We run a chain of restaurants and want a serving robot that carries dishes from kitchen to table, so that waiters stay with the guests. We own and repair our machines, and need about 3,000 a year.

1. Three open trays, each carrying 10 kg, all loaded at once.
2. On each tray a flat area of at least 340 x 420 mm with 180 mm free above it. Tray surfaces lie 280 to 900 mm above the floor. Our technicians can reset the upper two in steps of 50 mm or less.
3. Speed 1.2 m/s. In normal running it stops, fully laden, within 0.6 m on a dry level floor.
4. Laden, it crosses 10 mm door sills and climbs ramps of 1 in 12.
5. At most 550 mm wide, 600 mm long, 1,500 mm high and 45 kg empty. It turns round in a 700 mm aisle.
6. It sees people and furniture over at least 180 degrees ahead at ankle height, table edges above that, and the floor from 0.2 to 1.2 m ahead, including downward steps.
7. Staff choose the table on a touchscreen whose middle is 1,050 to 1,350 mm high. A 20 N press on it lifts no wheel, even with empty trays.
8. A stop button 1,000 to 1,300 mm high cuts drive power and brings the robot to a stand on level floor.
9. It runs 8 hours per charge at a mean 50 W, and recharges within 7 hours from our existing chargers for 25.9 V lithium packs (29.4 V, 4 A).
10. A 0.3 litre drink spilt on the robot does not reach its electrics.
11. A drive wheel or the battery can be changed on site with the body covers on.
12. Aim for a works cost of 2,000 euros.

The designer's answer:

**What the load and the floor demand**

1. I plan on 38 kg empty and 68 kg laden, or 667 N. A ramp of 1 in 12 takes 55 N, rolling at 2% takes 13 N and a start at 0.5 m/s² takes 34 N. With 165 mm tyres that is 102 N x 0.0825 m / 2 = 4.2 N m per wheel.
2. Braking at 1.5 m/s² stops the robot in 1.2² / (2 x 1.5) = 0.48 m and needs 68 x 1.5 = 102 N. Harder braking is possible, but I estimate that the rear casters lift at 2.7 m/s², or at 1.8 with the upper loads well forward. The controller therefore stays at 1.5.

**Turning in the aisle and keeping grip on a sill**

3. Two driven wheels steer by their difference in speed. With the axle 80 mm from one end of a 545 mm body, the far end would sweep more than 900 mm. I put the axle near mid-length. The corners of the contact strip then sweep the widest circle, 656 mm.
4. Casters stand ahead of and behind the axle. If all six wheels were rigid, a caster on a sill would lift a drive wheel off the floor. So each side has a rocker with the drive wheel 110 mm behind its pivot and the front caster 70 mm ahead. Driving forward, the caster touches the floor 22 mm behind its swivel, so the wheel takes 48/158 = 30% of the pivot load, and its grip grows with the payload. A coil-over damper adds force at the tail.
5. A 10 mm sill under the drive wheel turns the rocker about 4° against the body. The upper buffer, 11 mm clear, touches at about 5.3°. The rear casters are unsprung, which saves two more arms.
6. The skirt stands 20 mm off the floor. Its nose overhangs the front caster's contact by about 100 mm, which costs 100/12 = 8 mm at the foot of a ramp.

**Drive without a gearbox**

7. Only about 85 mm lies between battery bay and tyre, and the rocker fills 50 of it. A gearmotor would not fit there, so the motor goes inside the wheel: 5 N m rated, 12 peak, 139 rpm. That gives 139/60 x π x 0.165 = 1.2 m/s.
8. The fixed C45 axle is 15 mm thick, with an 8 mm bore for three phase leads and the sensor cable. At the clamp, an estimated wheel load of 119 N x 42 mm = 5 N m, which gives 18 MPa on the flats. Two 6002 bearings fit this axle.
9. There is no friction brake. The motors brake in normal running. When the stop button or the contact strip opens the stop circuit, relays short the windings through resistors.

**Three trays in a narrow body**

10. From a rear mast each tray would hang 250 mm out and put 98 N x 0.25 m = 25 N m on one joint. Two side posts hold the top tray 92 mm behind its middle, or 98 x 0.092 / 2 = 4.5 N m each, and leave front and rear open for dishes.
11. A 420 mm tray in a 486 mm body leaves 33 mm per side. Each post is 29 mm thick round a stock 60 x 20 x 2.5 mm tube of 6063-T6. With both loads on the front halves of the upper trays, a post sees at most about 19 N m. At its weakest holes that is 19,000 / 3,417 = 5.6 MPa. A purpose-made extrusion would add a die and gain nothing, so the cost aim settles on stock tube.
12. Nine tray stations lie 43 mm apart. Each support has a tongue in a level slot and two M5 screws in a steel strip inside the tube. The posts lean back 7.5°, so each step up also moves a tray 5.6 mm aft. Each screw of a tray has two holes in the support, 34 mm apart: the top three stations use the front one, the others the rear one. In the front one, a tray at the lowest station would stand 18 mm ahead of the contact strip.
13. A bent 8 x 30 mm aluminium bar joins the posts and carries the head. Its inside radius of 16 mm is too tight for 6061-T6, so it needs wider bends, or bending in the annealed temper, then solution treatment and ageing to T6.

**Seeing the floor, chair legs and table edges**

14. A lidar hangs under the deck and looks out through a slit 141 to 161 mm high, over about 210°. It misses what lies below its plane, so a floor camera looks 28° down through the same slit. A depth camera looks 25° up for table edges. A person whom the sensors miss could be pinned against a wall, so a foam contact strip round the skirt's nose, 36 to 84 mm high, opens the stop circuit; the robot then starts again only from the touchscreen. The upper trays overhang the bare nose by about 10 mm. The strip stands 15 mm ahead of them and trips within 10. At the foot of a ramp its overhang costs 125/12 = 10 mm of its height above the floor.

**Power, leads and spills**

15. The chargers fix seven cells in series. 20 Ah x 25.9 V = 518 Wh, or 10 hours at 50 W.
16. Power climbs the left post; data and the stop circuit climb the right. Plugs near the top let the wired arch lift off whole.
17. Foam seals the joints in the base's top. Upstands, rubber plugs and kerbs keep liquid from pillar holes, screw wells, rear panel and battery bay.

**How the pieces are made at 3,000 a year**

- Covers and trays: injection moulded, with draft and screw wells along the pull. The skirt and the other visible shells are PC-ABS, which takes knocks; on a skirt of PP, the contact strip's tape wouldn't hold. Inner covers are ABS. One outer post cover fits both sides.
- Hubs, hub covers, post feet and tray supports: die-cast A380. Bearing and magnet seats are turned afterwards.
- Plates and brackets: laser cut, and bent where needed, without dies of their own. The deck is 5052, which takes a tighter bend than 6061-T6.
- Rockers: sawn and milled from 50 x 20 mm bar, wide enough for the caster's 40 mm bolt square. Six clamp holes let one part serve both sides.
- Bought: motor parts, bearings, casters, dampers, battery, sensors, contact strip, computers and touchscreen.

**Order of assembly**

1. Bolt clevises, battery bay and power boards to the bottom plate.
2. Fit rockers, dampers and casters; clamp the wheels in from below.
3. Fit pillars and skirt, with the contact strip taped on, then the deck with sensors, computer and controller.
4. Bolt on the posts, tie in the leads and close the base.
5. Set the wired arch and head into the posts, then close the covers.
6. Fit trays, mats and battery.

**Check against the brief**

1. Payload 3 x 10 kg: 5.6 MPa in the posts by calculation; trays and supports have yet to be calculated; proof load to be tested.
2. Trays: met as drawn. The smallest flat area is 378 x 462 mm, the least free height over the 340 mm width asked for 199 mm, the surfaces at 312, 545 and 800 mm, the step 43 mm. Missed at the top two stations, where only about 178 and 135 mm stay free under the arch: it has to rise, or they have to go. The upper trays must also stand at least five stations apart.
3. Speed: met, 1.2 m/s. Stop: 0.48 m by calculation, which leaves 0.12 / 1.2 = 0.1 s to react; to be tested. I expect about 0.7 m on wet tile and, from full speed, 0.75 to 0.9 m down a ramp. So ramps are marked in the robot's map, and the controller goes down them at no more than 0.8 m/s: 0.9 x (0.8/1.2)² = 0.4 m, to be tested.
4. Ramp: 4.2 of 5 N m by calculation, to be tested; on wet tile the tyres barely hold, so they need a grippier rubber or a stiffer damper spring. Sills: to be tested; 10 mm probably needs a run-up of 0.4 m/s, so crossing from a stand has to be worked out.
5. Size: met, 486 x 545 x 1,333 mm with the contact strip, turning in 656 mm at every tray setting. Mass: 38 kg estimated, to be weighed.
6. Sensing: met at ankle height, about 210°. The floor view, an estimated 0.12 to 1.6 m, and the table edges are to be tested. The contact strip backs up the sensors and stands ahead of the upper trays at every setting; whether it touches a person first, and how hard it still strikes a leg, have to be tested. From full speed the robot runs on up to 0.76 m after the strip trips, which is only about 25 mm deep, so a safe speed near people must be set before release.
7. Screen height: met, 1,190 mm. Press: estimated limit 27 N, to be tested.
8. Stop button: height met, about 1,145 mm. Its first contact drops the motor relay, which cuts drive power. Stopping is to be tested; I expect up to 0.76 m laden. Holding on a ramp: missed. Without power the robot can still creep down a ramp at up to 0.7 m/s, the price of having no friction brake. Before release each drive wheel needs a brake that holds the laden robot on a ramp without power, doesn't lift the rear casters when it comes on, and can be released by hand to free a person or clear the way. Each must hold 55 N x 0.0825 m / 2 = 2.3 N m. Only 16 mm lie between hub cover and rocker, so its fit has to be worked out. So has its timing: together with the 100 N of the shorted windings the brakes would pull 155 N, and with the upper loads well forward the rear casters lift at 68 x 1.8 = 122 N. The model doesn't have these brakes.
9. Running time: 10 hours at 50 W. Charge: 20 Ah / 4 A = 5 hours plus the taper, expected under six. Both to be tested.
10. Spills: to be tested.
11. Battery: met, behind a door with two screws. The wheel drops out after four M6 screws; reaching its plugs through the opening is to be tested.
12. Cost: not costed; the parts list has to be priced against the 2,000 euros. Stock tube, laser-cut sheet, bought casters and parts shared by both sides serve it. The contact strip adds to the cost, and the wheel brakes will add more.

design.py (build123d, millimetres) builds the pieces and their assembly, and ends with product, the parts list, where each made piece names the folder of its shop programs. Its other words: bodies: what moves as one, the first standing still; joins: how the copies of a body hold; joints: a tree, each at 0 in the pose drawn; stops: copies that meet at the end of a range; loops: pins that close a linkage; rolls: how it runs on the floor; springs: their two ends; cables: drawn only; order: each copy with the way it comes from, and how far; show: about six seconds of the product at work; along: threaded on before the wire is fixed; carries: the load of its use; yearly: how many are made in a year; spec: the ratings, loads, sizes and flows of such a product; drives: what moves each axis; tools: tool points with their payload; tolerances: datums, sizes and fits that matter, by piece. Part 1 of 4:

FILE: design.py
"""Restaurant serving robot: two hub wheels on sprung and damped rockers, four casters, three trays between two posts, a touchscreen head."""
import math
from functools import cache

from build123d import *


# The robot drives toward -y; its left side is +x. Outlines are corners (a, b) or (a, b, radius), anticlockwise.

# ---- Base skin, about the middle of the drive axle
AXLE_Y = 20
BASE = Pos(0, AXLE_Y, 0)
BASE_HALF, BASE_WALL, SKIRT_WALL, BASE_STEP = 243, 3, 3.4, 12
BASE_PLAN = [(0, -270, 650), (BASE_HALF, -222, 105), (BASE_HALF, 230, 80), (0, 272, 650), (-BASE_HALF, 230, 80), (-BASE_HALF, -222, 105)]
SKIRT_Z, BAND_Z, WAIST_Z, BASE_TOP = 20, 108, 126, 248
SLIT_Z, SLIT_TOP, SLIT_END = 141, 161, -124
HUMP_REAR, HUMP_FRONT = [(110, 60), (110, 114), (20, 126, 12), (-40, 220, 28)], [(-142, 220, 48), (-186, 60)]
SHELL_SEAM, PANEL_HALF = 3, 88
BEZEL = Pos(0, -246, 251) * Rot(65, 0, 0)
BEZEL_ROWS = [(124, 46, 19, 0), (132, 53, 22, -5), (142, 62, 26, -80)]  # width, height, corner, depth
BEZEL_DISH, DISH_DEPTH = [(116, 40, 16), (92, 32, 13)], 9  # mouth and floor
CAMERA_WINDOW = (76, 24)
SCALLOP, SCALLOP_R = Pos(0, -246, SLIT_Z - 3.4) * Rot(-45, 0, 0), 60
CONTACT_PLAN = [(-BASE_HALF, -283, 110), (BASE_HALF, -283, 110), (BASE_HALF, 0), (-BASE_HALF, 0)]
CONTACT_ROWS, CONTACT_END, CONTACT_LEAD = [(8, 36), (0, 44), (0, 76), (8, 84)], -190, (-20, 40)  # inset and height; rear end; x and z of its lead

# ---- Posts and arch: x across, u aft, v up the leaning posts
POST_LEAN, POST_Y = 7.5, -6
POST = Pos(0, POST_Y, 0) * Rot(-POST_LEAN, 0, 0)
POST_HALF, POST_TAPER, POST_BEVEL = 57, 0.65, 11  # half width at the floor, degrees of taper, width of the bevels
POST_IN, POST_OUT = 213, 242
FOOT_IN, FOOT_OUT = 202, BASE_HALF - BASE_STEP
KNEE_IN, KNEE_OUT = 194, 223
FRAME_OUTSIDE = [(FOOT_OUT, 150), (FOOT_OUT, 384, 20), (POST_OUT, 406, 20), (POST_OUT, 940, 20), (KNEE_OUT + 2.5, 966, 20), (KNEE_OUT - 3.5, 1075, 22), (124, 1143, 12), (76, 1050, 28)]
FRAME_INSIDE = [(FOOT_IN, 150), (FOOT_IN, 388, 20), (POST_IN, 410, 20), (POST_IN, 932, 20), (KNEE_IN + 2.5, 958, 20), (KNEE_IN - 3, 1053, 12), (127, 1068, 40), (76, 1034, 40)]
FOOT_SEAM, KNEE_SEAM, ARCH_SEAM, ARCH_TOP, SEAM = 416, 894, 1022, 1137, 0.6
ARCH_CROWN = FRAME_OUTSIDE[:-2] + [(132.5, ARCH_TOP, 14)]
NECK_WINDOW, NECK_WINDOW_V = (66, 32), 1079
OUTER_WALL, WALL = 3, 2.5
FAIRING_RIBS = (140, 170, 238)

# ---- Trays
TRAY, LOW_TRAY, TRAY_CORNER = (420, 500), (396, 480), 66
TRAY_WALL, TRAY_RIB, TRAY_Y, LOW_TRAY_Z = 3, 9, 3, 310
MAT, MAT_RIDGE, MAT_CELL, MAT_LINES, MAT_RIM = 1.6, 0.5, 72, 11, 3
SIDE_LIP, FRONT_LIP, REAR_LIP = 17, 6, 10

# ---- Head: x across, y up the screen, z toward the viewer
HEAD_LEAN = 15
HEAD = Pos(0, 58, 1199) * Rot(90 - HEAD_LEAN, 0, 0)
HEAD_SIZE, HEAD_CORNER, HEAD_DEPTH, HEAD_DRAFT = (183, 277), 40, 58, 0.8
SCREEN, SCREEN_Y = (135, 216), -9
GRILLE_AT, GRILLE_STRAIGHT, GRILLE_RADII, GRILLE_SLOT = (38, -32), 36, (5, 10, 15), 2.4
BACK_DEPTH = 92
CAMERA_EYES, CAMERA_AT, BORDER_DOT = [(50, 117), (57, 112)], (53.5, 114.5), (67, 104)
SIDE_HOLES, SIDE_HOLE_Z = [(-54, 6), (-75, 2.5)], -34
STOP_AT = (-113, 14)  # x and u on top of the arch, beside the head

# ---- Chassis, about the middle of the drive axle
PLATE_Z, PLATE_T, DECK_Z, DECK_T = 28, 6, 209, 4  # upper faces and thicknesses
PILLAR_D, PILLAR_SPAN, TRAY_PILLAR_SPAN = 16, (370, 208), (280, 300)
FRONT_SPACERS, REAR_SPACERS = [(55, -214), (204, -150)], [(92, 228), (210, 160)]
SHELL_WELLS, COVER_WELLS = [(90, -185), (120, -40)], [(90, 185), (80, 30)]
FRONT_CASTER_Y, CASTER_Y, REAR_CASTER_X, CASTER_D, CASTER_H, CASTER_TRAIL, CASTER_BOLTS = -180, 182, 140, 63, 83, 22, 40
BRACKET_T, BRACKET_W, BRACKET_FOOT, BRACKET_BOLTS = 5, 60, (87, 116), (26, 16)
BATTERY, BAY_T, BAY_PLAY, BAY_FRONT, BAY_FEET, BAY_BOLT_X = (150, 200, 76), 1.5, 1.5, -120, (-44, 118), 88
PAD, PAD_SPAN, PAD_Z, FOAM, FOAM_GAP = (130, 20), 90, 46, 6, 4  # the foam is squeezed by a third
BAY_Z = PLATE_Z + BATTERY[2] + FOAM_GAP
DOOR_Y, DOOR_HALF, DOOR_TOP, DOOR_BOLT_Z = 249, 97, 106, 66
DOOR = BASE * Pos(0, DOOR_Y, 0) * Rot(90, 180, 0)
BATTERY_Y, BATTERY_STOP_Y = DOOR_Y - FOAM_GAP - BATTERY[1] / 2, DOOR_Y - 2 * FOAM_GAP - BATTERY[1]
BATTERY_PLUG, BATTERY_PLUG_Z, BATTERY_PLUG_BOLTS = (20, 10), 78, [(17, 0), (-17, 0)]
LIDAR_AT, LIDAR_BOLTS, COMPUTER_AT, COMPUTER_BOLTS, COMPUTER_STANDOFF = (0, -188), (44, 28), (0, -85), (124, 60), 8
DEPTH_CAMERA, DEPTH_CAMERA_BACK, DEPTH_CAMERA_BOLTS = (90, 25, 25), -30 - DISH_DEPTH, [(22.5, 0), (-22.5, 0)]
FLOOR_CAMERA, FLOOR_CAMERA_BOLTS, FLOOR_CAMERA_DIP = (44, 10, 7), [(17, 0), (-17, 0)], 28  # through the slit it sees the floor from 0.12 to 1.6 m ahead
PANEL_Y, PANEL_Z, PANEL_T, PANEL_BOLTS = 242, 168, 2, [(60, 218), (-60, 218)]
PANEL = BASE * Pos(0, PANEL_Y, PANEL_Z) * Rot(90, 0, 0)
SWITCH_AT, SOCKET_AT, FAN_AT, FAN_BOLTS, FAN_T, GUARD_T = (0, 0), (-50, 0), (50, 0), 32, 10, 2
WING_X, WING_ANGLE, WING, WING_BOLTS = 83.8, 9, (26, 68), [(15, -24), (15, 24)]  # the panel's wings lie against the tails of the fairings
WINGS = [PANEL * Rot(0, 0, turn) * Pos(WING_X, 0, 0) * Rot(0, -WING_ANGLE, 0) for turn in (0, 180)]

# ---- Hub wheel, z outward along the axle
TRACK, TYRE_D, TYRE_W, HUB_D, HUB_BORE, HUB_DRAFT = 370, 165, 44, 140, 128, 1
HUB_BOLT_CIRCLE, HUB_COVER_T = 134, 4
STATOR_D, STATOR_W, STATOR_TEETH, STATOR_BORE, MAGNETS, AIR_GAP = 113, 20, 27, 18, 30, 0.5
BEARING, BEARING_Z = (15, 32, 9), (-23, 8)  # 6002
JOURNAL, BEARING_SEAT = 14.99, 31.98  # g6 and N7 for the 6002: the standing inner rings slide, the turning outer rings are pressed
AXLE_END, AXLE_FLATS, AXLE_BORE, AXLE_COLLAR, AXLE_PORT, AXLE_PORT_Z = -79, 13, 8, 20, (13, 7), -11.2
ENCODER_SEAT, ENCODER_GAP, RING_PILOT, RING_H = 17.5, 1, 40, 4

# ---- Suspension, about the arm's pivot
# Each arm is a rocker with a drive wheel behind its pivot and a front caster ahead; a coil-over damper presses its tail down.
ARM_X, ARM_REACH, ARM_W, ARM_H, ARM_ENDS, ARM_SWING = 118, 110, 50, 20, (-97, 162), (-4.2, 5.7)
ARM_Z, ARM_NOSE = CASTER_H + ARM_H / 2, ARM_REACH + FRONT_CASTER_Y
CASTER_SWEEP = (-4, 8)  # room ahead of and behind a front caster, which moves aft as its drive wheel rises
CLAMP, CLAMP_BOLTS, CLAMP_GROOVE = (32, 45, 20), (18, 29), (15.1, 6)
CLAMP_X = CLAMP_BOLTS[0] / 2
CLAMP_HOLES = [(k * CLAMP_BOLTS[0], ARM_REACH + end * CLAMP_BOLTS[1] / 2) for end in (-1, 1) for k in (-1, 0, 1)]  # one arm serves both sides
PIN_D, BUSH_D, CLEVIS_GAP, CLEVIS_WALL, CLEVIS_L, CLEVIS_LEAN, CLEVIS_BOLTS = 10, 12, ARM_W + 2.4, 7, 40, 16, (28, 24)
BUFFER, BUFFER_GAP, BUFFER_AT, BUMP_AT = (20, 15), 11, (ARM_X + 16, 40), (ARM_X, 0)  # from the axle: a buffer under the arm's tail and one over the axle
DAMPER_Y, DAMPER_L, DAMPER_EYE, DAMPER_SLOT, DAMPER_PIN_D = 37, 100, (14, 13), 14, 8  # behind the axle; between the eyes
DAMPER_TUBE, DAMPER_ROD, DAMPER_SEAT, DAMPER_SPRING, DAMPER_SPRING_Z = (18, 48), (6, 46), (28, 2), (23, 19.4, 70), 16
DAMPER_MOUNT, DAMPER_MOUNT_BOLTS, DAMPER_MOUNT_WEB = (ARM_W, 30, ARM_H), (32, 19), 4

# ---- Frame inside the posts
CORE, CORE_WALL, CORE_ENDS = (20, 60), 2.5, (420, 915)
CORE_IN = POST_IN + WALL
CORE_OUT = CORE_IN + CORE[0]
STRIP, STRIP_ENDS, STRIP_SCREWS = (6, 14), (462, 873), [(0, 573), (0, 831)]
FOOT_WEB, FOOT_TOP, FOOT_SCREWS = 6, 485, [(u, v) for u in (-12, 12) for v in (435, 470)]
FOOT_TOE, FOOT_HEEL, FOOT_COVER_SCREWS = 162, FOOT_OUT - 5, [(0, 280), (0, 360)]
FOOT_BOLTS = [(x, y) for x in (172, 194) for y in (-42, 46)]
BEAM, BEAM_R, SADDLE_V = (8, 30), 20, 1041.8
BEAM_X = CORE_OUT - CORE_WALL - BEAM[0] / 2
BEAM_PATH = [(BEAM_X, 835), (BEAM_X, 932), (212, 968), (212, 1068), (127, 1080), (75, SADDLE_V)]
HARNESS_PLUG, HARNESS_PLUG_X, HARNESS_PLUG_V = (10, 8, 30), 232, 882
BEAM_SCREWS, SADDLE_SCREWS = [(0, 848), (0, 898)], [(48, 0), (-48, 0)]

# ---- Screw wells (u, v) and tray stations in the inner covers
FOOT_WELLS = [(u, v) for u in (-34, 34) for v in (280, 360)]
POST_WELLS = [(u, v) for u in (-21.5, 21.5) for v in (530, 702, 877)]
KNEE_WELLS = [(u, v) for u in (-21.5, 21.5) for v in (904, 985, 1004)]
KNEE_SCREW, WELL_D, WELL_BORE, WELL_FLOOR, BOSS_H, PILOT, PILOT_DRAFT = (0, 985), 9.8, 6.6, 2, 7.5, 2.4, 0.6
ARCH_WELLS, ARCH_WELL_V = [(x, u) for x in (-172, 172) for u in (-22, 22)], 1096
STATION_PITCH, STATION_SLOT, STATION_DROP, STATION_DOT = 43, (28, 5), 16, 9
STATION_HOLES = [861 - STATION_PITCH * k for k in range(10)]
STATIONS = STATION_HOLES[:-1]  # a support takes the hole of its station and the next one down
TRAY_STATIONS = STATIONS[2], STATIONS[8]  # a tray is moved by unscrewing its supports, so its height is no joint
SUPPORT_T, SUPPORT_TOP, SUPPORT_BOLT_X, SUPPORT_BOLT_SPAN = 5, 29, -20, 110
SUPPORT_SHELF, SUPPORT_BLEND = 5, 3  # the shelf's thickness and its blend into the gusset
SUPPORT_UNDER = SUPPORT_TOP - SUPPORT_SHELF
SUPPORT_BOSS, SUPPORT_X = 8.3, POST_IN - 0.3  # its bosses bear on the core, and hold it clear of the cover
STIFFENER, STIFFENER_T, TRAY_BOLTS, LIMITER = (404, 410), 5, (288, 360), (9, 6.8, 3.2)

# ---- Inside the head
GLASS_T, TAPE_T, DISPLAY, DISPLAY_Y, DISPLAY_RAIL = 1.2, 0.8, (143, 228, 5.5), -12, (6, 150, 2)
GLASS_SEAT, GLASS_RIM, GLASS_PLAY = GLASS_T + TAPE_T, 1.5, 1
HEAD_PLATE_Z, HEAD_PLATE_T, HEAD_BOSSES = -20, 4, (160, 184)
BACK_WELLS, BACK_SPACER = [(x, y) for x in (-56, 56) for y in (0, 88)], 30
NECK_BLOCK, NECK_BOLTS, NECK_T, NECK_PLATE_BOLTS = (60, 30, 20), (44, 16), 6, [(x, y) for x in (-20, 20) for y in (-102, -72)]
NECK = POST * Pos(0, 0, SADDLE_V + BEAM[0] / 2 + NECK_BLOCK[2])
SPEAKER_X, SPEAKER_BOLTS, TABLET_AT, TABLET_BOLTS = 80, [(0, -41), (0, 41)], (0, -25), (78, 48)

# ---- Boards: size, place, and where each plug stands
BOARD_T, BOARD_EDGE, STANDOFF = 1.6, 5, 10
POWER_BOARD, POWER_AT, MAIN_FUSE_AT = (144, 104), (0, -62), (58, 30)
DRIVER_BOARD, DRIVER_AT = (70, 150), [(37, 72), (-37, 72)]
CONTROL_BOARD, CONTROL_AT = (90, 64), (0, 75)
HEAD_BOARD, HEAD_BOARD_AT = (84, 56), (0, 45)
POWER_PLUGS = {"battery": (62, 10), "left drive": (-10, 28), "right drive": (-10, 39), "switch": (50, -35), "charge": (34, -35), "stop": (18, -44),
               "control": (-16, -44), "fan": (-34, -35), "computer": (-36, 35), "head": (-52, 35), "strip": (-50, -44)}
DRIVER_PLUGS = {"supply": (14, -66), "motor": (27.5, 0), "control": (-29, 2), "encoder": (-12, -66)}
CONTROL_PLUGS = {"left drive": (18, 26), "right drive": (-18, 26), "power": (-18, -26), "computer": (20, -26)}
HEAD_PLUGS = {"supply": (-20, -22), "computer": (10, -22), "left speaker": (-20, 22), "right speaker": (20, 22)}
ANTENNAS = [(14, 120), (-32, 120)]


# ======== Sketch and feature helpers
CUT, KEEP = Mode.SUBTRACT, Mode.INTERSECT
ALL = (-1500, 1500)
BEND_K = 0.38


def tan(degrees):
    return math.tan(math.radians(degrees))


def grid(a, b, at=(0, 0)):
    """The corners of an a x b rectangle."""
    return [(at[0] + i * a / 2, at[1] + j * b / 2) for j in (-1, 1) for i in (-1, 1)]


def pairs(*points):
    """Each point and its mirror image across the centre plane."""
    return [(side * p[0], *p[1:]) for p in points for side in (1, -1)]


def circle_of(d, count, start=0):
    return [tuple(Vector(d / 2, 0).rotate(Axis.Z, start + 360 * k / count))[:2] for k in range(count)]


def outline(corners, inset=0):
    """A face from anticlockwise corners with their radii, drawn smaller by inset."""
    points, ends = [Vector(c[0], c[1]) for c in corners], []
    for k, corner in enumerate(corners):
        a, b = (points[k] - points[k - 1]).normalized(), (points[(k + 1) % len(points)] - points[k]).normalized()
        turn = math.atan2(a.cross(b).Z, a.dot(b))
        inward = Vector(-a.Y - b.Y, a.X + b.X).normalized()
        tip = points[k] + inward * (inset / math.cos(turn / 2))
        if len(corner) == 2:
            ends.append([tip])
            continue
        radius = max(corner[2] - inset * math.copysign(1, turn), 0.5)
        reach, sag = radius * abs(math.tan(turn / 2)), radius * (1 / math.cos(turn / 2) - 1)
        ends.append([tip - a * reach, tip + inward * math.copysign(sag, turn), tip + b * reach])
    edges = []
    for k, end in enumerate(ends):
        edges.append(Edge.make_line(ends[k - 1][-1], end[0]))
        if len(end) == 3:
            edges.append(Edge.make_three_point_arc(*end))
    return Face(Wire(edges))


def oblong(w, h, r=0, z=0, at=(0, 0), inset=0):
    """A rectangle with round corners at height z."""
    a, b, d, c = grid(w, h, at)
    return Pos(0, 0, z) * outline([(*p, r) if r else p for p in (a, b, c, d)], inset)


def block(xs, ys, zs, mode=Mode.ADD, at=Location()):
    """A box between two values on each axis."""
    spans = [sorted(s) for s in (xs, ys, zs)]
    add(at * Solid.make_box(*(b - a for a, b in spans), Plane(tuple(a for a, _ in spans))), mode=mode)


def bosses(points, d, start, end, plane=Plane.XY, draft=0, mode=Mode.ADD):
    """Round bosses at points of a plane, d across at start and narrowing by draft toward end."""
    way, length = plane.z_dir * math.copysign(1, end - start), abs(end - start)
    seats = [Plane(plane.from_local_coords((a, b, start)), z_dir=way) for a, b in points]
    add([Solid.make_cone(d / 2, d / 2 - length * tan(draft), length, s) if draft else Solid.make_cylinder(d / 2, length, s) for s in seats], mode=mode)


def holes(points, d, start, end, plane=Plane.XY, draft=0):
    bosses(points, d, start, end, plane, draft, CUT)


def pierce(points, d):
    """Round holes in the open sketch."""
    add([Pos(*p) * Face(Wire.make_circle(d / 2)) for p in points], mode=CUT)


def spin(profile, mode=Mode.ADD):
    """Revolves (diameter, z) corners about z."""
    revolve(Plane.XZ * outline([(p[0] / 2, *p[1:]) for p in profile]), Axis.Z, mode=mode)


def mirrored(piece):
    with BuildPart() as part:
        add(piece)
        mirror(about=Plane.YZ, mode=Mode.REPLACE)
    return part.part


def allowance(t, angle=90):
    """Flat length of a bend whose inside radius is the thickness."""
    return math.radians(abs(angle)) * (1 + BEND_K) * t


def folded(flat, t, bends=()):
    """A sheet piece from its flat. Each bend is (way to the flange, where it starts, angle), outermost first."""
    with BuildPart() as sheet:
        extrude(flat, t, dir=(0, 0, 1))
        for way, start, angle in bends:
            way, whole = Vector(way), sheet.part.solid()
            hinge = Axis(way * start + Vector(0, 0, 2 * t if angle > 0 else -t), way.cross(Vector(0, 0, angle)))
            flange = split(whole, Plane(way * (start + allowance(t, angle)), z_dir=way), mode=Mode.PRIVATE)
            split(bisect_by=Plane(way * start, z_dir=way), keep=Keep.BOTTOM)
            add([Solid.revolve(edge, abs(angle), hinge) for edge in sheet.faces().group_by(Axis((0, 0, 0), way))[-1]])
            add([tab.translate(-way * allowance(t, angle)).rotate(hinge, abs(angle)) for tab in flange.solids()])
    return sheet.part


def leaning_bend(foot, face, t):
    """For an angle whose foot lies on one plane and whose upright on another: its bend, and the flat y of the face's origin."""
    face = foot.inverse() * face
    up = face.y_axis.direction
    rise, angle = face.position.Z / up.Z, 180 - math.degrees(math.atan2(up.Z, up.Y))
    setback = 2 * t * tan(angle / 2)
    start = face.position.Y - rise * up.Y + setback
    return [((0, -1), -start, angle)], start - allowance(t, angle) - rise + setback


# ======== The skin, from which the covers are cut
def plan(inset, z):
    return Pos(0, 0, z) * outline(BASE_PLAN, inset)


def hump(inset, shift):
    """The skirt's hump seen from the side; shift moves its front edge aft."""
    return outline(HUMP_REAR + [(p[0] + shift, *p[1:]) for p in HUMP_FRONT], inset)


@cache
def skirt_body(wall=0):
    """The skirt: a bevelled band steps in to the waist and climbs into a hump ahead of each post."""
    slope = (WAIST_Z - BAND_Z) / BASE_STEP
    with BuildPart() as body:
        loft([plan(wall - 2, 0), plan(wall - 2, BAND_Z - 4), plan(wall + BASE_STEP - 1, WAIST_Z - 2), plan(wall + BASE_STEP + 1, BASE_TOP)], ruled=True)
        for side in (1, -1):
            loft([Plane.YZ.offset(side * (FOOT_OUT - wall + out)) * hump(out * slope, -0.8 * out) for out in (-24, BASE_STEP + 1)], ruled=True)
        loft([plan(wall, SKIRT_Z - wall), plan(wall + 3, BASE_TOP - 10)], ruled=True, mode=KEEP)
    return body.part


def hump_prism(grow):
    return Solid.extrude(Plane.YZ.offset(-300) * hump(-grow, -7), (600, 0, 0))


@cache
def upper_body(wall=0):
    """The base above the waist."""
    with BuildPart() as body:
        loft([plan(wall + BASE_STEP - 1, WAIST_Z - wall), plan(wall + BASE_STEP + 1, BASE_TOP - wall)], ruled=True)
        fillet(body.faces().sort_by(Axis.Z)[-1].edges(), 4 - wall)
    return body.part


@cache
def bezel_body(wall=0):
    with BuildPart() as body:
        loft([oblong(w, h, r, z - wall * f, inset=wall * g) for (w, h, r, z), f, g in zip(BEZEL_ROWS, (1, 0.5, 2), (0.4, 1, 1))], ruled=True)
    return body.part


def bezel_dish(wall=0):
    """The hollow in the bezel's face, with the window in its floor."""
    mouth, floor = BEZEL_DISH
    return Solid.make_loft([oblong(*mouth, -wall / 2, inset=-1.2 * wall).wire(), oblong(*floor, -DISH_DEPTH - wall, inset=-0.7 * wall).wire()], True)


def frame_outline(half, inset=0):
    """The posts and arch seen from the front."""
    return outline(half + [(-p[0], *p[1:]) for p in reversed(half)], inset)


@cache
def frame_prism(inset=0, half=70):
    return Solid.extrude(Plane.XZ.offset(half) * frame_outline(FRAME_OUTSIDE, inset), (0, 2 * half, 0))


@cache
def frame_opening(wall=0):
    """The room between the posts, which flares out over their bevels to front and rear."""
    rows = [(POST_HALF + 60 + wall, FRAME_OUTSIDE, -wall / 10), (POST_HALF + 1 - wall, FRAME_OUTSIDE, -wall / 10), (POST_HALF - POST_BEVEL - 0.7 * wall, FRAME_INSIDE, -wall)]
    with BuildPart() as body:
        loft([Pos(0, side * u, 0) * Rot(side * POST_TAPER, 0, 0) * (Plane.XZ * frame_outline(line, inset))
              for side in (-1, 1) for u, line, inset in rows[::-side]], ruled=True)
    return body.part


def frame_taper(inset=0):
    """The posts and arch seen from the side."""
    top = POST_HALF - 1200 * tan(POST_TAPER)
    return Solid.extrude(Plane.YZ.offset(-300) * outline([(-POST_HALF, 0), (POST_HALF, 0), (top, 1200), (-top, 1200)], inset), (600, 0, 0))


@cache
def outer_ribbon():
    """The white skin of the posts."""
    with BuildPart() as skin:
        add(frame_prism())
        add(frame_prism(OUTER_WALL, 80), mode=CUT)
        add(frame_taper(), mode=KEEP)
    return skin.part


@cache
def crown_body(wall=0):
    """The arch with its level top."""
    with BuildPart() as body:
        extrude(Plane.XZ * frame_outline(ARCH_CROWN, wall), 80, both=True)
        add(frame_taper(wall), mode=KEEP)
    return body.part


@cache
def inner_trough():
    """The dark skin, a bevelled trough under the white one."""
    with BuildPart() as skin:
        add(frame_prism(OUTER_WALL + 0.2))
        block((-300, 300), (-80, 80), (200, 1200), KEEP)
        add(frame_opening(), mode=CUT)
        add(frame_opening(WALL), mode=KEEP)
    return skin.part


def head_outline(z, inset=0):
    """The head's band, which widens to the rear by its draft."""
    return oblong(*HEAD_SIZE, HEAD_CORNER, z, inset=inset + max(z, -HEAD_DEPTH) * tan(HEAD_DRAFT))


@cache
def back_body(wall=0):
    """The head's back, a shallow dish."""
    with BuildPart() as body:
        loft([head_outline(wall - HEAD_DEPTH, wall), head_outline(wall / 3 - HEAD_DEPTH - 8, wall + 0.5), head_outline(wall - BACK_DEPTH, wall / 2 + 24)], ruled=True)
    return body.part


# ======== Base covers
SKIRT_SHELF_Y, SKIRT_SHELF_W, FLOOR_HALF, FLOOR_NOTCH_Y = 140, 34, 214, -186
KERB_T, KERB_H = 2.2, 5
COLLAR, COLLAR_H = [(188, -80, 14), (225, -80), (225, 88), (188, 88, 14)], 1
TOE_XS, TOE_ROWS, TOE_HOLLOW = (200, 224.5), [(22, -0.2), (14, 1.5), (8.5, 4.5), (5, 8), (3.5, 12)], [(15, -3.5), (4, 5.5)]  # reach ahead of the post, rise
TOP_PANEL_INSET, TOP_PANEL_NOTCH = BASE_STEP + 5.5, [(68, -300), (68, -202, 70), (55.5, -166.5, 14)]
CAMERA_PORT, CAMERA_PORT_Y = [(-58, 226, 14), (58, 226, 14), (62, 290), (-62, 290)], -195
# Closed-cell foam, squeezed by a third, fills every joint of the base's top
LAP, LAP_Z, LAP_SEAL, LAP_GAP = (2 * FOOT_IN, 12), BASE_TOP - BASE_WALL - 2, (2 * (FOOT_IN + WALL), 4.5, 6), 3
EDGE_SEAL, EDGE_GAP, EDGE_FLANGE = (4, 8), 2.6, 7
POST_PORT_YS, POST_SEAL, POST_SEAL_Z = (-32, 47), (3.6, 3), BASE_TOP + COLLAR_H + 2
UPSTAND, PILLAR_SEAL, WELL_PLUG_D = (PILLAR_D + 7, 4), (PILLAR_D + 9, PILLAR_D - 0.4, 4), 14


def doorway(inset=0):
    """The opening for the battery in the back of the skirt"""
    return outline([(-DOOR_HALF - 6, 0), (DOOR_HALF + 6, 0), (DOOR_HALF, DOOR_TOP, 6), (-DOOR_HALF, DOOR_TOP, 6)], inset)


def scallop(grow=0):
    """The dip in the middle of the slit's lower edge."""
    return SCALLOP * Solid.make_cylinder(SCALLOP_R + grow, 24, Plane((0, -SCALLOP_R, -10)))


POST_FOOT_Y = POST_Y - AXLE_Y + POST_SEAL_Z * tan(POST_LEAN)


def post_foot_half(x):
    """Half the length of a post where it stands on the base, at x across its bevel."""
    return (POST_HALF - POST_BEVEL - POST_SEAL_Z * tan(POST_TAPER) + (POST_BEVEL + 1) * (x - FOOT_IN) / (FOOT_OUT - FOOT_IN)) / math.cos(math.radians(POST_LEAN))


def toes(rows=TOE_ROWS, wall=0):
    """The blends that sweep up from the collars into the front of the posts."""
    sections = []
    for reach, rise in rows:
        inner, outer = TOE_XS[0] + wall, TOE_XS[1] - wall
        corners = [(x, POST_FOOT_Y - post_foot_half(x) - 2 * SEAM - ahead) for x, ahead in ((inner, reach), (outer, reach), (outer, wall), (inner, wall))]
        sections.append((Pos(0, 0, BASE_TOP + COLLAR_H + rise) * outline(corners, rise * tan(2))).wire())
    toe = Solid.make_loft(sections)
    return [toe, toe.mirror(Plane.YZ)]


def kerb(inset, z, half):
    """A low wall against spills, which follows the rear of the base out to x = half."""
    with BuildPart() as rim:
        loft([plan(inset, z), plan(inset + 0.2, z + KERB_H)], ruled=True)
        loft([plan(inset + KERB_T, z), plan(inset + KERB_T - 0.2, z + KERB_H)], ruled=True, mode=CUT)
        extrude(oblong(2 * half, 200, 0, z, (0, SKIRT_SHELF_Y + 101)), KERB_H, taper=2, mode=KEEP)
    return rim.part


def slit_floor(inset):
    """The floor of the lidar slit; it stays clear of the humps."""
    with BuildSketch() as floor:
        add(plan(inset, 0))
        add(outline([(-300, -300), (300, -300), (300, FLOOR_NOTCH_Y), (FLOOR_HALF, FLOOR_NOTCH_Y), (FLOOR_HALF, SLIT_END),
                     (-FLOOR_HALF, SLIT_END), (-FLOOR_HALF, FLOOR_NOTCH_Y), (-300, FLOOR_NOTCH_Y)]), mode=KEEP)
    return floor.face()


def skirt_reach(less=0):
    """How high the skirt stands: to the slit in front, over the humps, to the waist behind."""
    with BuildPart() as reach:
        add(hump_prism(2.5 - less))
        block((-300, 300), (-320, 320), (-40, WAIST_Z - less))
        block((-300, 300), (-320, SLIT_END), (-40, SLIT_Z - less))
    return reach.part


def make_skirt():
    with BuildPart() as part:
        add(skirt_body())
        add(skirt_reach(), mode=KEEP)
        add(skirt_body(SKIRT_WALL), mode=CUT)
        block(ALL, (-300, SLIT_END), (SLIT_Z, SLIT_TOP), CUT)
        extrude(Pos(0, 0, SLIT_Z) * slit_floor(BASE_STEP + 1), BASE_WALL, dir=(0, 0, -1))
        extrude(oblong(2 * FLOOR_HALF - 2, 2.4, 0, SLIT_Z, (0, SLIT_END - 1.5)), SLIT_TOP - SLIT_Z + 2, taper=1)  # light baffle
        with BuildSketch(Plane.XY.offset(WAIST_Z)) as shelf:
            add(plan(BASE_STEP + 0.5, 0))
            add(plan(BASE_STEP + SKIRT_SHELF_W, 0), mode=CUT)
            split(bisect_by=Plane.XZ.offset(-SKIRT_SHELF_Y), keep=Keep.BOTTOM)
        extrude(shelf.sketch, BASE_WALL, dir=(0, 0, -1))
        add(kerb(BASE_STEP + SKIRT_SHELF_W - KERB_T - 1, WAIST_Z, BASE_HALF))  # the shelf sheds away from the battery bay
        holes(pairs(*FRONT_SPACERS, *REAR_SPACERS), 4.5, BAND_Z, SLIT_Z)
        extrude(Plane.XZ * doorway(), -300, mode=CUT)
        add(scallop(), mode=CUT)
        x, z = CONTACT_LEAD
        extrude(Plane.XZ * outline([(x - 4, 10), (x + 4, 10), (x + 3, z + 4), (x - 3, z + 4)]), 300, mode=CUT)  # notch behind the contact strip for its lead
    return part.part


def flat_slit_liner():
    with BuildSketch() as flat:
        add(plan(BASE_STEP + 1.5, 0))
        add(frame_outline([(FLOOR_HALF + 4, FLOOR_NOTCH_Y + 8), (BASE_HALF - 4, -160), (BASE_HALF - 4, SLIT_END)]))
        split(bisect_by=Plane.XZ.offset(3 - SLIT_END))
        pierce(pairs(*FRONT_SPACERS), 4.5)
        pierce([(0, SCALLOP.position.Y + 4 - SCALLOP_R)], 2 * SCALLOP_R)
    return flat.face()


def make_slit_liner():
    return folded(flat_slit_liner(), 1)


def deck_wells(points, pillars):
    """Screw wells from the base's top down to the deck, upstands round the tray pillars, and openings for the post feet."""
    bosses(pairs(*points), 15, BASE_TOP - 1, DECK_Z, draft=1)
    holes(pairs(*points), 10.6, BASE_TOP + 1, DECK_Z + BASE_WALL, draft=1)
    holes(pairs(*points), 5, DECK_Z, BASE_TOP)
    bosses(pillars, UPSTAND[0], BASE_TOP, BASE_TOP + UPSTAND[1], draft=2)
    holes(pillars, PILLAR_D + 2.2, BASE_TOP - BASE_WALL, BASE_TOP + UPSTAND[1], draft=1)
    for side in (1, -1):
        block((side * (FOOT_IN + WALL), side * 300), POST_PORT_YS, (DECK_Z, 300), CUT)


def collar_outlines(inset=0):
    left = outline(COLLAR, inset)
    return [left, left.mirror(Plane.YZ)]


def collars(ys):
    """The raised plate round the foot of each post, between two values of y."""
    for plate, hollow in zip(collar_outlines(), collar_outlines(BASE_WALL)):
        extrude(Pos(0, 0, BASE_TOP - 0.5) * (plate & oblong(600, ys[1] - ys[0], at=(0, sum(ys) / 2))), COLLAR_H + 0.5, dir=(0, 0, 1))
        extrude(Pos(0, 0, BASE_TOP - BASE_WALL) * hollow, COLLAR_H, dir=(0, 0, 1), mode=CUT)


def behind_post_edge(gap):
    """All that lies aft of the front edge of the white post covers."""
    edge = BASE.inverse() * POST * Pos(0, -POST_HALF - gap, 0) * Rot(-POST_TAPER, 0, 0)
    return edge * Solid.make_box(700, 500, 700, Plane((-350, 0, 0)))


def make_upper_shell():
    with BuildPart() as part:
        add(upper_body())
        add(upper_body(BASE_WALL), mode=CUT)
        block(ALL, (-300, SHELL_SEAM), (SLIT_TOP, 300), KEEP)
        add(hump_prism(3), mode=CUT)
        add(behind_post_edge(SEAM) - Solid.make_box(2 * (FOOT_OUT - 5.2), 900, 900, Plane((5.2 - FOOT_OUT, -300, -100))), mode=CUT)
        collars((-300, SHELL_SEAM))
        add(toes())
        add(toes(TOE_HOLLOW, WALL), mode=CUT)
        deck_wells(SHELL_WELLS, grid(*TRAY_PILLAR_SPAN)[:2])
        lap = [(-WALL + 0.2, -WALL), (LAP[1] - 0.2, -WALL), (LAP[1], 1.4), (LAP[1] - 2, 1.4), (LAP[1] - 2.2, 0), (0, 0), (0, 3.5), (-WALL, 3.5)]
        extrude(Plane.YZ * Pos(SHELL_SEAM, LAP_Z) * outline(lap), LAP[0] / 2, both=True)  # a gutter under the seam holds the seal
        extrude(Plane.XZ.offset(-CAMERA_PORT_Y) * outline(CAMERA_PORT), 60, mode=CUT)
    return part.part


def flat_top_panel():
    """The textured panel inside the shell's rim, flush with the collars."""
    with BuildSketch() as flat:
        add(plan(TOP_PANEL_INSET, 0))
        split(bisect_by=Plane.XZ.offset(-SHELL_SEAM))
        add([frame_outline(TOP_PANEL_NOTCH), *collar_outlines(-SEAM)], mode=CUT)
        pierce(grid(*TRAY_PILLAR_SPAN)[:2], UPSTAND[0] + 2 * SEAM)
        pierce(pairs(*SHELL_WELLS), WELL_PLUG_D + 2 * SEAM)
    return flat.face()


def make_top_panel():
    return folded(flat_top_panel(), COLLAR_H)


COVER_EDGE = BASE_STEP + OUTER_WALL + EDGE_GAP


def make_rear_cover():
    with BuildPart() as part:
        loft([plan(COVER_EDGE - 0.6, DECK_Z + 3), plan(COVER_EDGE, BASE_TOP)], ruled=True)
        loft([plan(COVER_EDGE + WALL - 0.6, DECK_Z), plan(COVER_EDGE + WALL, BASE_TOP - BASE_WALL)], ruled=True, mode=CUT)
        for side in (1, -1):  # the wall is an apron over the rear panel, and a low flange for the seal along the fairings
            flank = [(side * x, z) for x, z in [(PANEL_HALF - 2, DECK_Z), (300, DECK_Z), (300, BASE_TOP - EDGE_FLANGE), (PANEL_HALF + 2, BASE_TOP - EDGE_FLANGE)]]
            extrude(Plane.XZ * outline(flank), 300, both=True, mode=CUT)
        add(kerb(COVER_EDGE + 2, BASE_TOP, PANEL_HALF + WING[0]))  # turns spills away from switch, socket and fan
        block(ALL, (SHELL_SEAM + LAP_GAP, 300), ALL, KEEP)
        collars((SHELL_SEAM + LAP_GAP, 300))
        deck_wells(COVER_WELLS, grid(*TRAY_PILLAR_SPAN)[2:])
    return part.part


def flat_seam_seal():
    return oblong(*LAP_SEAL[:2], 0.5)


def make_seam_seal():
    return folded(flat_seam_seal(), LAP_SEAL[2])


def flat_post_seal():
    """Follows the lower edge of a foot cover, and butts against the fairing."""
    width, tip = POST_SEAL[0], FOOT_OUT - OUTER_WALL + SEAM
    rear = [(FOOT_IN + width, post_foot_half(FOOT_IN + width) - width), (tip, post_foot_half(tip) - width), (tip, post_foot_half(tip) + SEAM), (FOOT_IN - SEAM, post_foot_half(FOOT_IN) + SEAM)]
    return outline([(x, -y, 0.5) for x, y in rear[::-1]] + [(x, y, 0.5) for x, y in rear])


def make_post_seal():
    return folded(flat_post_seal(), POST_SEAL[1])


@cache
def make_left_edge_seal():
    """Foam tape along the inside of the fairing's rim."""
    (thickness, height), wall = EDGE_SEAL, BASE_STEP + OUTER_WALL
    with BuildPart() as part:
        with BuildSketch(Plane.XY.offset(BASE_TOP + COLLAR_H)):
            add(plan(wall, 0))
            add(plan(wall + thickness, 0), mode=CUT)
        extrude(amount=-height)
        block((PANEL_HALF, 300), (POST_PORT_YS[1], 300), ALL, KEEP)
    return part.part


def make_right_edge_seal():
    return mirrored(make_left_edge_seal())


def make_well_plug():
    with BuildPart() as part:
        spin([(0, -6), (10, -6), (10.9, -4.5), (11, 0), (WELL_PLUG_D, 0), (WELL_PLUG_D, COLLAR_H), (0, COLLAR_H)])
    return part.part


def make_camera_bezel():
    with BuildPart() as part:
        add(bezel_body())
        add(bezel_body(WALL), mode=CUT)
        add(BEZEL.inverse() * upper_body(), mode=CUT)
        add(bezel_dish(WALL))
        add(bezel_dish(), mode=CUT)
        with BuildSketch(Plane.XY.offset(-DISH_DEPTH)) as window:
            SlotOverall(*CAMERA_WINDOW)
        extrude(window.sketch, -WALL, mode=CUT)
    return part.part


def flat_camera_window():
    return oblong(CAMERA_WINDOW[0] + 12, CAMERA_WINDOW[1] + 10, 14)


def make_camera_window():
    return folded(flat_camera_window(), 1.5)


# ======== Post and arch covers
def post_faces(v):
    """Inner and outer face of a post at height v."""
    return (FOOT_IN, FOOT_OUT) if v < FOOT_SEAM else (POST_IN, POST_OUT) if v < 940 else (KNEE_IN, KNEE_OUT)


def boss_end(v):
    """Where a well of the inner cover meets a boss of the outer one."""
    return post_faces(v)[1] - OUTER_WALL - BOSS_H


def cover_wells(points):
    for u, v in points:
        face = post_faces(v)[0]
        bosses([(u, v)], WELL_D, face + 1.5, boss_end(v), Plane.YZ, 1)
        holes([(u, v)], WELL_BORE, face - 1, boss_end(v) - WELL_FLOOR, Plane.YZ, 1)
    holes(points, 3.2, KNEE_IN, POST_OUT, Plane.YZ)


def frame_wells(points, face, seat):
    """Wells whose screws hold an inner cover to the metal frame."""
    bosses(points, WELL_D, face + 1.5, seat, Plane.YZ, 1)
    holes(points, WELL_BORE, face - 1, seat - WELL_FLOOR, Plane.YZ, 1)
    holes(points, 3.6, face, seat, Plane.YZ)


def cover_bosses(points, plane=Plane.YZ):
    for u, v in points:
        bosses([(u, v)], 6.4, post_faces(v)[1] - 1, boss_end(v), plane, 1)
        holes([(u, v)], PILOT, boss_end(v), boss_end(v) + BOSS_H + 0.6, plane, PILOT_DRAFT)


def between(low, high):
    """Keeps the length of the left post between two seams."""
    block((150, 300), ALL, (low + SEAM / 2, high - SEAM / 2), KEEP)


def station_slots(grow=0):
    """The level slot of each tray station, in u and v."""
    with BuildSketch() as slots:
        with Locations([Pos(0, v) * Rot(0, 0, POST_LEAN) * Pos(0, -STATION_DROP) for v in STATIONS]):
            SlotOverall(STATION_SLOT[0] + grow, STATION_SLOT[1] + grow)
    return slots.sketch


@cache
def fairing_moulding():
    post = BASE.inverse() * POST
    with BuildPart() as wrap:
        extrude(plan(BASE_STEP, 100), 200)
        extrude(plan(BASE_STEP + OUTER_WALL, 100), 200, mode=CUT)
        for z in FAIRING_RIBS:
            loft([Plane.YZ.offset(FOOT_OUT - OUTER_WALL + 0.5 - rise) * oblong(96 - 2 * rise, 1.8 - rise / 25, at=(112, z)) for rise in (0, 8)], ruled=True)
        band = [(PANEL_HALF, WAIST_Z + 2), (250, WAIST_Z + 0.3), (250, BASE_TOP + 1), (PANEL_HALF, BASE_TOP - 0.7)]
        extrude(Plane.XZ * outline(band), 300, both=True, mode=KEEP)
        add(behind_post_edge(-10), mode=KEEP)
    with BuildPart() as part:
        add(post * outer_ribbon())
        block((150, 300), ALL, (160, FOOT_SEAM - SEAM / 2), KEEP, post)
        add(wrap.part)
        heel = (post * Pos(FOOT_OUT - OUTER_WALL / 2, POST_HALF - 3, BASE_TOP + 10)).position
        fillet(min(part.edges(), key=lambda e: (e.center() - heel).length), 14)
        add(hump_prism(3), mode=CUT)
        cover_bosses(FOOT_WELLS, Plane(post * Plane.YZ.location))
    return part.part


@cache
def make_left_fairing():
    with BuildPart() as part:
        add(fairing_moulding())
        holes(WING_BOLTS, 5, -2 * OUTER_WALL, 1, Plane(BASE.inverse() * WINGS[0]))
    return part.part


def make_right_fairing():
    return mirrored(make_left_fairing())


@cache
def make_left_foot_cover():
    with BuildPart() as part:
        add(inner_trough())
        between(210, FOOT_SEAM)
        block(ALL, ALL, (0, POST_SEAL_Z), CUT, POST.inverse())
        cover_wells(FOOT_WELLS)
        frame_wells(FOOT_COVER_SCREWS, FOOT_IN, FOOT_HEEL - FOOT_WEB)
    return part.part


def make_right_foot_cover():
    return mirrored(make_left_foot_cover())


@cache
def make_left_post_cover():
    with BuildPart() as part:
        add(inner_trough())
        between(FOOT_SEAM, KNEE_SEAM)
        cover_wells(POST_WELLS)
        holes([(0, v) for v in STATION_HOLES], SUPPORT_BOSS + 0.7, POST_IN - 1, CORE_IN + 1, Plane.YZ)
        holes([(STATION_DOT * tan(POST_LEAN), v - STATION_DOT) for v in STATIONS], 2.5, POST_IN - 1, CORE_IN + 1, Plane.YZ)
        extrude(Plane.YZ.offset(POST_IN - 1) * station_slots(0.6), WALL + 2, mode=CUT)
    return part.part


def make_right_post_cover():
    return mirrored(make_left_post_cover())


def make_outer_post_cover():
    with BuildPart() as part:
        add(outer_ribbon())
        between(FOOT_SEAM, KNEE_SEAM)
        cover_bosses(POST_WELLS)
    return part.part


BEAM_LEG_IN = BEAM_PATH[2][0] - BEAM[0] / 2


def make_inner_knee_cover():
    with BuildPart() as part:
        add(inner_trough())
        between(KNEE_SEAM, ARCH_SEAM)
        cover_wells(KNEE_WELLS)
        frame_wells([KNEE_SCREW], KNEE_IN, BEAM_LEG_IN)
    return part.part


def make_outer_knee_cover():
    with BuildPart() as part:
        add(outer_ribbon())
        between(KNEE_SEAM, ARCH_SEAM)
        cover_bosses(KNEE_WELLS)
    return part.part


def head_rim(inset, spread, reach=12):
    """The rear edge of the head's band, drawn aft into the arch."""
    head = POST.inverse() * HEAD
    return Solid.make_loft([(head * head_outline(-HEAD_DEPTH - SEAM, inset)).wire(), (Pos(0, reach, 0) * head * head_outline(-HEAD_DEPTH - SEAM, inset - spread)).wire()], True)


def make_arch_top():
    """A level crown whose front and rear walls fill the dip of the underside; a rim on the front meets the head."""
    with BuildPart() as rim:
        add(head_rim(0, 0.4))
        add(head_rim(WALL, -0.4), mode=CUT)
        block(ALL, ALL, (ARCH_SEAM, ARCH_TOP - 24), KEEP)
    with BuildPart() as pillars:
        bosses(ARCH_WELLS, 7, ARCH_WELL_V + 18, ARCH_WELL_V, draft=1)
        add(crown_body(OUTER_WALL / 2), mode=KEEP)
    with BuildPart() as part:
        add(crown_body())
        add(rim.part)
        add(crown_body(OUTER_WALL), mode=CUT)
        add(frame_prism(OUTER_WALL, 80), mode=CUT)
        add(pillars.part)
        block(ALL, ALL, (ARCH_SEAM + SEAM / 2, 1200), KEEP)
        extrude(POST.inverse() * HEAD * head_outline(-HEAD_DEPTH - SEAM, -SEAM), 5, mode=CUT)
        holes(ARCH_WELLS, PILOT, ARCH_WELL_V, ARCH_WELL_V + BOSS_H + 0.8, draft=PILOT_DRAFT)
        extrude(Plane.XZ * oblong(*NECK_WINDOW, 2, at=(0, NECK_WINDOW_V)), POST_HALF, mode=CUT)
        holes([STOP_AT], 22.3, ARCH_TOP, ARCH_TOP - OUTER_WALL)  # IEC 60947-5-1 panel hole
    return part.part


def make_arch_underside():
    with BuildPart() as part:
        bosses(ARCH_WELLS, WELL_D + 1.4, ARCH_WELL_V - 45, ARCH_WELL_V, draft=1)
        add(frame_opening(WALL / 2), mode=CUT)
        add(inner_trough())
        block(ALL, ALL, (ARCH_SEAM + SEAM / 2, 1200), KEEP)
        holes(ARCH_WELLS, WELL_BORE + 1, ARCH_WELL_V - 45, ARCH_WELL_V - WELL_FLOOR, draft=1)
        holes(ARCH_WELLS, 3.2, ARCH_WELL_V - 5, ARCH_WELL_V)
        bosses(SADDLE_SCREWS, 9, FRAME_INSIDE[-1][1] + 1, SADDLE_V - BEAM[0] / 2, draft=2)
        holes(SADDLE_SCREWS, 4.8, ARCH_SEAM, SADDLE_V)
    return part.part


# ======== Frame
@cache
def make_left_post_core():
    with BuildPart() as part:
        with BuildSketch(Plane(((CORE_IN + CORE_OUT) / 2, 0, CORE_ENDS[0]))):
            Rectangle(*CORE)
            Rectangle(CORE[0] - 2 * CORE_WALL, CORE[1] - 2 * CORE_WALL, mode=CUT)
        extrude(amount=CORE_ENDS[1] - CORE_ENDS[0])
        holes(POST_WELLS + KNEE_WELLS, WELL_D + 0.7, CORE_IN, CORE_OUT, Plane.YZ)
        holes([(0, v) for v in STATION_HOLES], 5.3, CORE_IN, CORE_IN + CORE_WALL, Plane.YZ)
        extrude(Plane.YZ.offset(CORE_IN) * station_slots(), CORE_WALL, mode=CUT)
        holes(STRIP_SCREWS, 3.4, CORE_IN, CORE_IN + CORE_WALL, Plane.YZ)
        holes(STRIP_SCREWS, 6.72, CORE_IN, CORE_IN + 2, Plane.YZ, 45)
        holes(FOOT_SCREWS + BEAM_SCREWS, 5.5, CORE_OUT, CORE_OUT - CORE_WALL, Plane.YZ)
    return part.part


def make_right_post_core():
    return mirrored(make_left_post_core())


def make_threaded_strip():
    with BuildPart() as part:
        block((0, STRIP[0]), (-STRIP[1] / 2, STRIP[1] / 2), STRIP_ENDS)
        holes([(0, v) for v in STATION_HOLES], 5, 0, STRIP[0], Plane.YZ)
        holes(STRIP_SCREWS, 3, 0, STRIP[0], Plane.YZ)
    return part.part


FOOT_BACK = [(FOOT_HEEL, 180), (FOOT_HEEL, 390, 20), (CORE_OUT - CORE_WALL, 412, 20), (CORE_OUT - CORE_WALL, FOOT_TOP)]


def foot_prism(corners):
    """An outline in x and v, drawn out fore and aft."""
    return BASE.inverse() * POST * Solid.extrude(Plane.XZ.offset(150) * outline(corners), (0, 300, 0))


def inside_foot_back(depth):
    """All that lies further inboard than depth under the back of the post foot."""
    back = [(p[0] - depth, *p[1:]) for p in FOOT_BACK]
    return foot_prism([(0, 100), (back[0][0], 100), *back[1:3], (back[3][0], 600), (0, 600)])

@cache
def post_foot_casting():
    """A channel that steps out into the post core; its flanges spread into gussets on the sole."""
    post, back, half, toe = BASE.inverse() * POST, FOOT_BACK[-1][0], CORE[1] / 2 - CORE_WALL - 0.3, FOOT_TOE
    lip, heel, run = CORE_IN + CORE_WALL + 0.4, FOOT_BACK[0][0], back - 150
    with BuildPart() as room:
        extrude(post * outline([(150, -half + 5.5 - run * tan(1.5)), (back, -half + 5.5), (back, half - 5.5), (150, half - 5.5 + run * tan(1.5))]), 600)
        add(inside_foot_back(FOOT_WEB), mode=KEEP)
    with BuildPart() as part:
        add(foot_prism([*FOOT_BACK, (lip, FOOT_TOP - 2), (lip, 404), (FOOT_IN + 4, 378), (FOOT_IN + 4, 243), (toe + 4, 220), (toe + 4, 180)]))
        extrude(post * outline([(150, -half + run * tan(1)), (back + 1, -half), (back + 1, half), (150, half - run * tan(1))]), 600, mode=KEEP)
        add(room.part, mode=CUT)
        block(ALL, ALL, (0, DECK_Z + 1), CUT)
        extrude(Pos(0, 2, DECK_Z) * outline([(toe, -53, 5), (heel, -55), (heel, 55), (toe, 53, 5)]), FOOT_WEB)
    return part.part


def make_left_post_foot():
    post, back = BASE.inverse() * POST, FOOT_BACK[-1][0]
    with BuildPart() as part:
        add(post_foot_casting())
        holes(FOOT_BOLTS, 6.6, DECK_Z, DECK_Z + FOOT_WEB)
        holes(FOOT_SCREWS, 5, back, back - FOOT_WEB, Plane(post * Plane.YZ.location))
        holes(FOOT_COVER_SCREWS, 3, FOOT_HEEL, FOOT_HEEL - FOOT_WEB, Plane(post * Plane.YZ.location))
    return part.part


def make_right_post_foot():
    return mirrored(make_left_post_foot())


def make_arch_beam():
    path = [(BEAM_X, 700)] + [(*p, BEAM_R) for p in BEAM_PATH[1:]]
    with BuildPart() as part:
        with BuildSketch(Plane.XZ):
            add(frame_outline(path, -BEAM[0] / 2))
            add(frame_outline(path, BEAM[0] / 2), mode=CUT)
        extrude(amount=BEAM[1] / 2, both=True)
        block(ALL, ALL, (0, BEAM_PATH[0][1]), CUT)
        holes(BEAM_SCREWS, 5, -300, 300, Plane.YZ)
        holes([KNEE_SCREW], 3, -300, 300, Plane.YZ)
        holes(grid(*NECK_BOLTS), 4.5, SADDLE_V - 10, SADDLE_V + 10)
        holes(SADDLE_SCREWS, 4, SADDLE_V - 10, SADDLE_V + 10)
        holes(grid(*NECK_BOLTS), 8.96, SADDLE_V - BEAM[0] / 2, SADDLE_V - 1, draft=45)
    return part.part


# ======== Trays
def station(v):
    """The middle of a station's slot, on the centre plane."""
    return (POST * Pos(0, 0, v)).position - Vector(0, 0, STATION_DROP)


SUPPORT_SHIFT = (station(TRAY_STATIONS[0]).Y - station(TRAY_STATIONS[1]).Y) / 2
SUPPORT_BOLTS = [(SUPPORT_BOLT_X, end * SUPPORT_BOLT_SPAN / 2 + way * SUPPORT_SHIFT) for end in (-1, 1) for way in (-1, 1)]
SUPPORT_SCREWS = [(p.Y, p.Z + STATION_DROP) for p in (Vector(), station(0) - station(STATION_PITCH))]
STIFFENER_BOLTS = grid(2 * (SUPPORT_X + SUPPORT_BOLT_X), SUPPORT_BOLT_SPAN, (0, station(TRAY_STATIONS[1]).Y + SUPPORT_SHIFT - TRAY_Y))


def support_casting():
    """About the middle of its tongue, x outward."""
    top, under = SUPPORT_TOP, SUPPORT_UNDER
    gusset = [(-20, -37, 8), (9, -37, 8), (26, 2, 20), (58, under + 0.5), (58, top + 2), (-58, top + 2), (-58, under + 0.5), (-26, 2, 20)]
    with BuildPart() as part:
        loft([Plane.YZ.offset(-x) * outline(gusset, x * tan(3)) for x in (0, 2 * SUPPORT_T)], ruled=True)
        extrude(Plane.XZ * outline([(-20, -50), (-SUPPORT_T, -50), (-SUPPORT_T, under, SUPPORT_BLEND), (-20, under)]), 60, both=True, mode=CUT)
        block(ALL, ALL, (top, 100), CUT)
        extrude(Pos(0, 0, top) * outline([(-2, -56), (-2, 56), (-14, 86, 4), (-32, 80, 10), (-60, 30, 10), (-60, -30, 10), (-32, -80, 10), (-14, -86, 4)]), SUPPORT_SHELF, dir=(0, 0, -1))
        for y in (-16, 16):
            loft([Plane.YZ.offset(x) * oblong(t, h, at=(y, under + 2 - h / 2)) for x, t, h in ((-4, 5, 35), (-56, 2.2, 3))], ruled=True)
        reach = CORE_IN - SUPPORT_X
        loft([Plane.YZ.offset(x) * oblong(*STATION_SLOT, 2.4, inset=0.08 + (x - reach) * tan(2.5)) for x in (0, reach + CORE_WALL - 0.3)], ruled=True)
        bosses(SUPPORT_SCREWS, SUPPORT_BOSS, 0, reach, Plane.YZ, 2.5)
    return part.part


@cache
def make_left_tray_support():
    with BuildPart() as part:
        add(support_casting())
        holes(SUPPORT_SCREWS, 5.3, CORE_IN - SUPPORT_X, -SUPPORT_T, Plane.YZ)
        holes(SUPPORT_BOLTS, 5.5, SUPPORT_TOP, SUPPORT_UNDER)
    return part.part


def make_right_tray_support():
    return mirrored(make_left_tray_support())


def flat_tray_stiffener():
    with BuildSketch() as flat:
        RectangleRounded(*STIFFENER, 40)
        with GridLocations(160, 175, 2, 2):
            RectangleRounded(125, 140, 20, mode=CUT)
        pierce(grid(*TRAY_BOLTS), 4)
        pierce(STIFFENER_BOLTS, CLINCH[5][0])
    return flat.face()


def make_tray_stiffener():
    return folded(flat_tray_stiffener(), STIFFENER_T)


def tray_body(w, l):
    """A ribbed plate, its top at z = 0, with a lip along each edge and open corners."""
    extrude(oblong(w, l, TRAY_CORNER), -TRAY_WALL)
    for side, height in ((-1, FRONT_LIP), (1, REAR_LIP)):
        edge = (side * (w / 2 - 1.8), 0)
        extrude(oblong(3.6, l - 2 * TRAY_CORNER - 2, at=edge), SIDE_LIP, taper=1)
        extrude(oblong(2.4, l - 2 * TRAY_CORNER - 2, 0, -TRAY_WALL, (side * (w / 2 - 1.2), 0)), -5, taper=1)
        extrude(oblong(w - 2 * TRAY_CORNER - 2, 3.2, at=(0, side * (l / 2 - 1.6))), height, taper=1)
    ribs = [(1.8, l - 70, (72 * k - 180, 0)) for k in range(6)] + [(372, 1.8, (0, 80 * k - 200)) for k in range(6)]
    add([Solid.make_loft([oblong(a, b, 0, -TRAY_WALL - down, at, down * tan(1)).wire() for down in (0, TRAY_RIB)], True) for a, b, at in ribs])


def make_tray():
    with BuildPart() as part:
        tray_body(*TRAY)
        bosses(grid(*TRAY_BOLTS), 6.6, -TRAY_WALL, -TRAY_WALL - TRAY_RIB, draft=1)
        holes(grid(*TRAY_BOLTS), PILOT, -TRAY_WALL - TRAY_RIB, -TRAY_WALL, draft=PILOT_DRAFT)
    return part.part


def make_bottom_tray():
    with BuildPart() as part:
        tray_body(*LOW_TRAY)
        bosses(grid(*TRAY_PILLAR_SPAN), PILLAR_D + 1.5, -TRAY_WALL, -TRAY_WALL - TRAY_RIB, draft=1)
        holes(grid(*TRAY_PILLAR_SPAN), 12.5, 0, -TRAY_RIB, draft=1)
        holes(grid(*TRAY_PILLAR_SPAN), LIMITER[0] - 0.08, 0, -20)
    return part.part


def mat(w, l):
    """A silicone mat with six-sided patches of nested ridges, each patch turned its own way, and a rim that holds spills."""
    ridges = []
    for i in range(-2, 3):
        for j in range(-2, 3 - i % 2):
            middle = Vector(1.5 * i, math.sqrt(3) * (j + i % 2 / 2)) * MAT_CELL
            root, *rim = [middle + Vector(p) for p in circle_of(2 * MAT_CELL - 5, 6, 60 * (2 * i + j * j + j + i * j + 1) + 60 * j)]
            for k in range(2, MAT_LINES + 1):
                outer, inner = ([tuple(root + (p - root) * (f / MAT_LINES))[:2] for p in rim] for f in (k, k - 0.3))
                ridges.append(outline(outer + inner[::-1]))
    field = oblong(w, l, TRAY_CORNER, inset=12)
    with BuildPart() as part:
        extrude(oblong(w, l, TRAY_CORNER - 2, inset=4.2), MAT + MAT_RIM)
        loft([oblong(w, l, TRAY_CORNER - 2, MAT + rise, inset=9 - rise) for rise in (0, MAT_RIM)], ruled=True, mode=CUT)
        extrude([Pos(0, 0, MAT) * f for f in (Sketch(ridges) & field).faces() if f.area > 30], MAT_RIDGE, dir=(0, 0, 1), clean=False)
    return part.part


def make_mat():
    return mat(*TRAY)


def make_bottom_mat():
    return mat(*LOW_TRAY)


# ======== Head
def grille():
    """Nested half rings at both ends and slanted slots between them; x runs up the head."""
    with BuildSketch() as slots:
        with GridLocations(9, 0, 9, 1):
            Rectangle(90, GRILLE_SLOT, rotation=32)
        Rectangle(GRILLE_STRAIGHT - 6, 2 * GRILLE_RADII[-1] + GRILLE_SLOT, mode=KEEP)
        add([f for f in slots.faces() if f.area > 12], mode=Mode.REPLACE)
        for end in (1, -1):
            for r in GRILLE_RADII:
                SlotArc(Pos(end * GRILLE_STRAIGHT / 2, 0) * Edge.make_three_point_arc((0, r), (end * r, 0), (0, -r)), GRILLE_SLOT)
    return slots.sketch
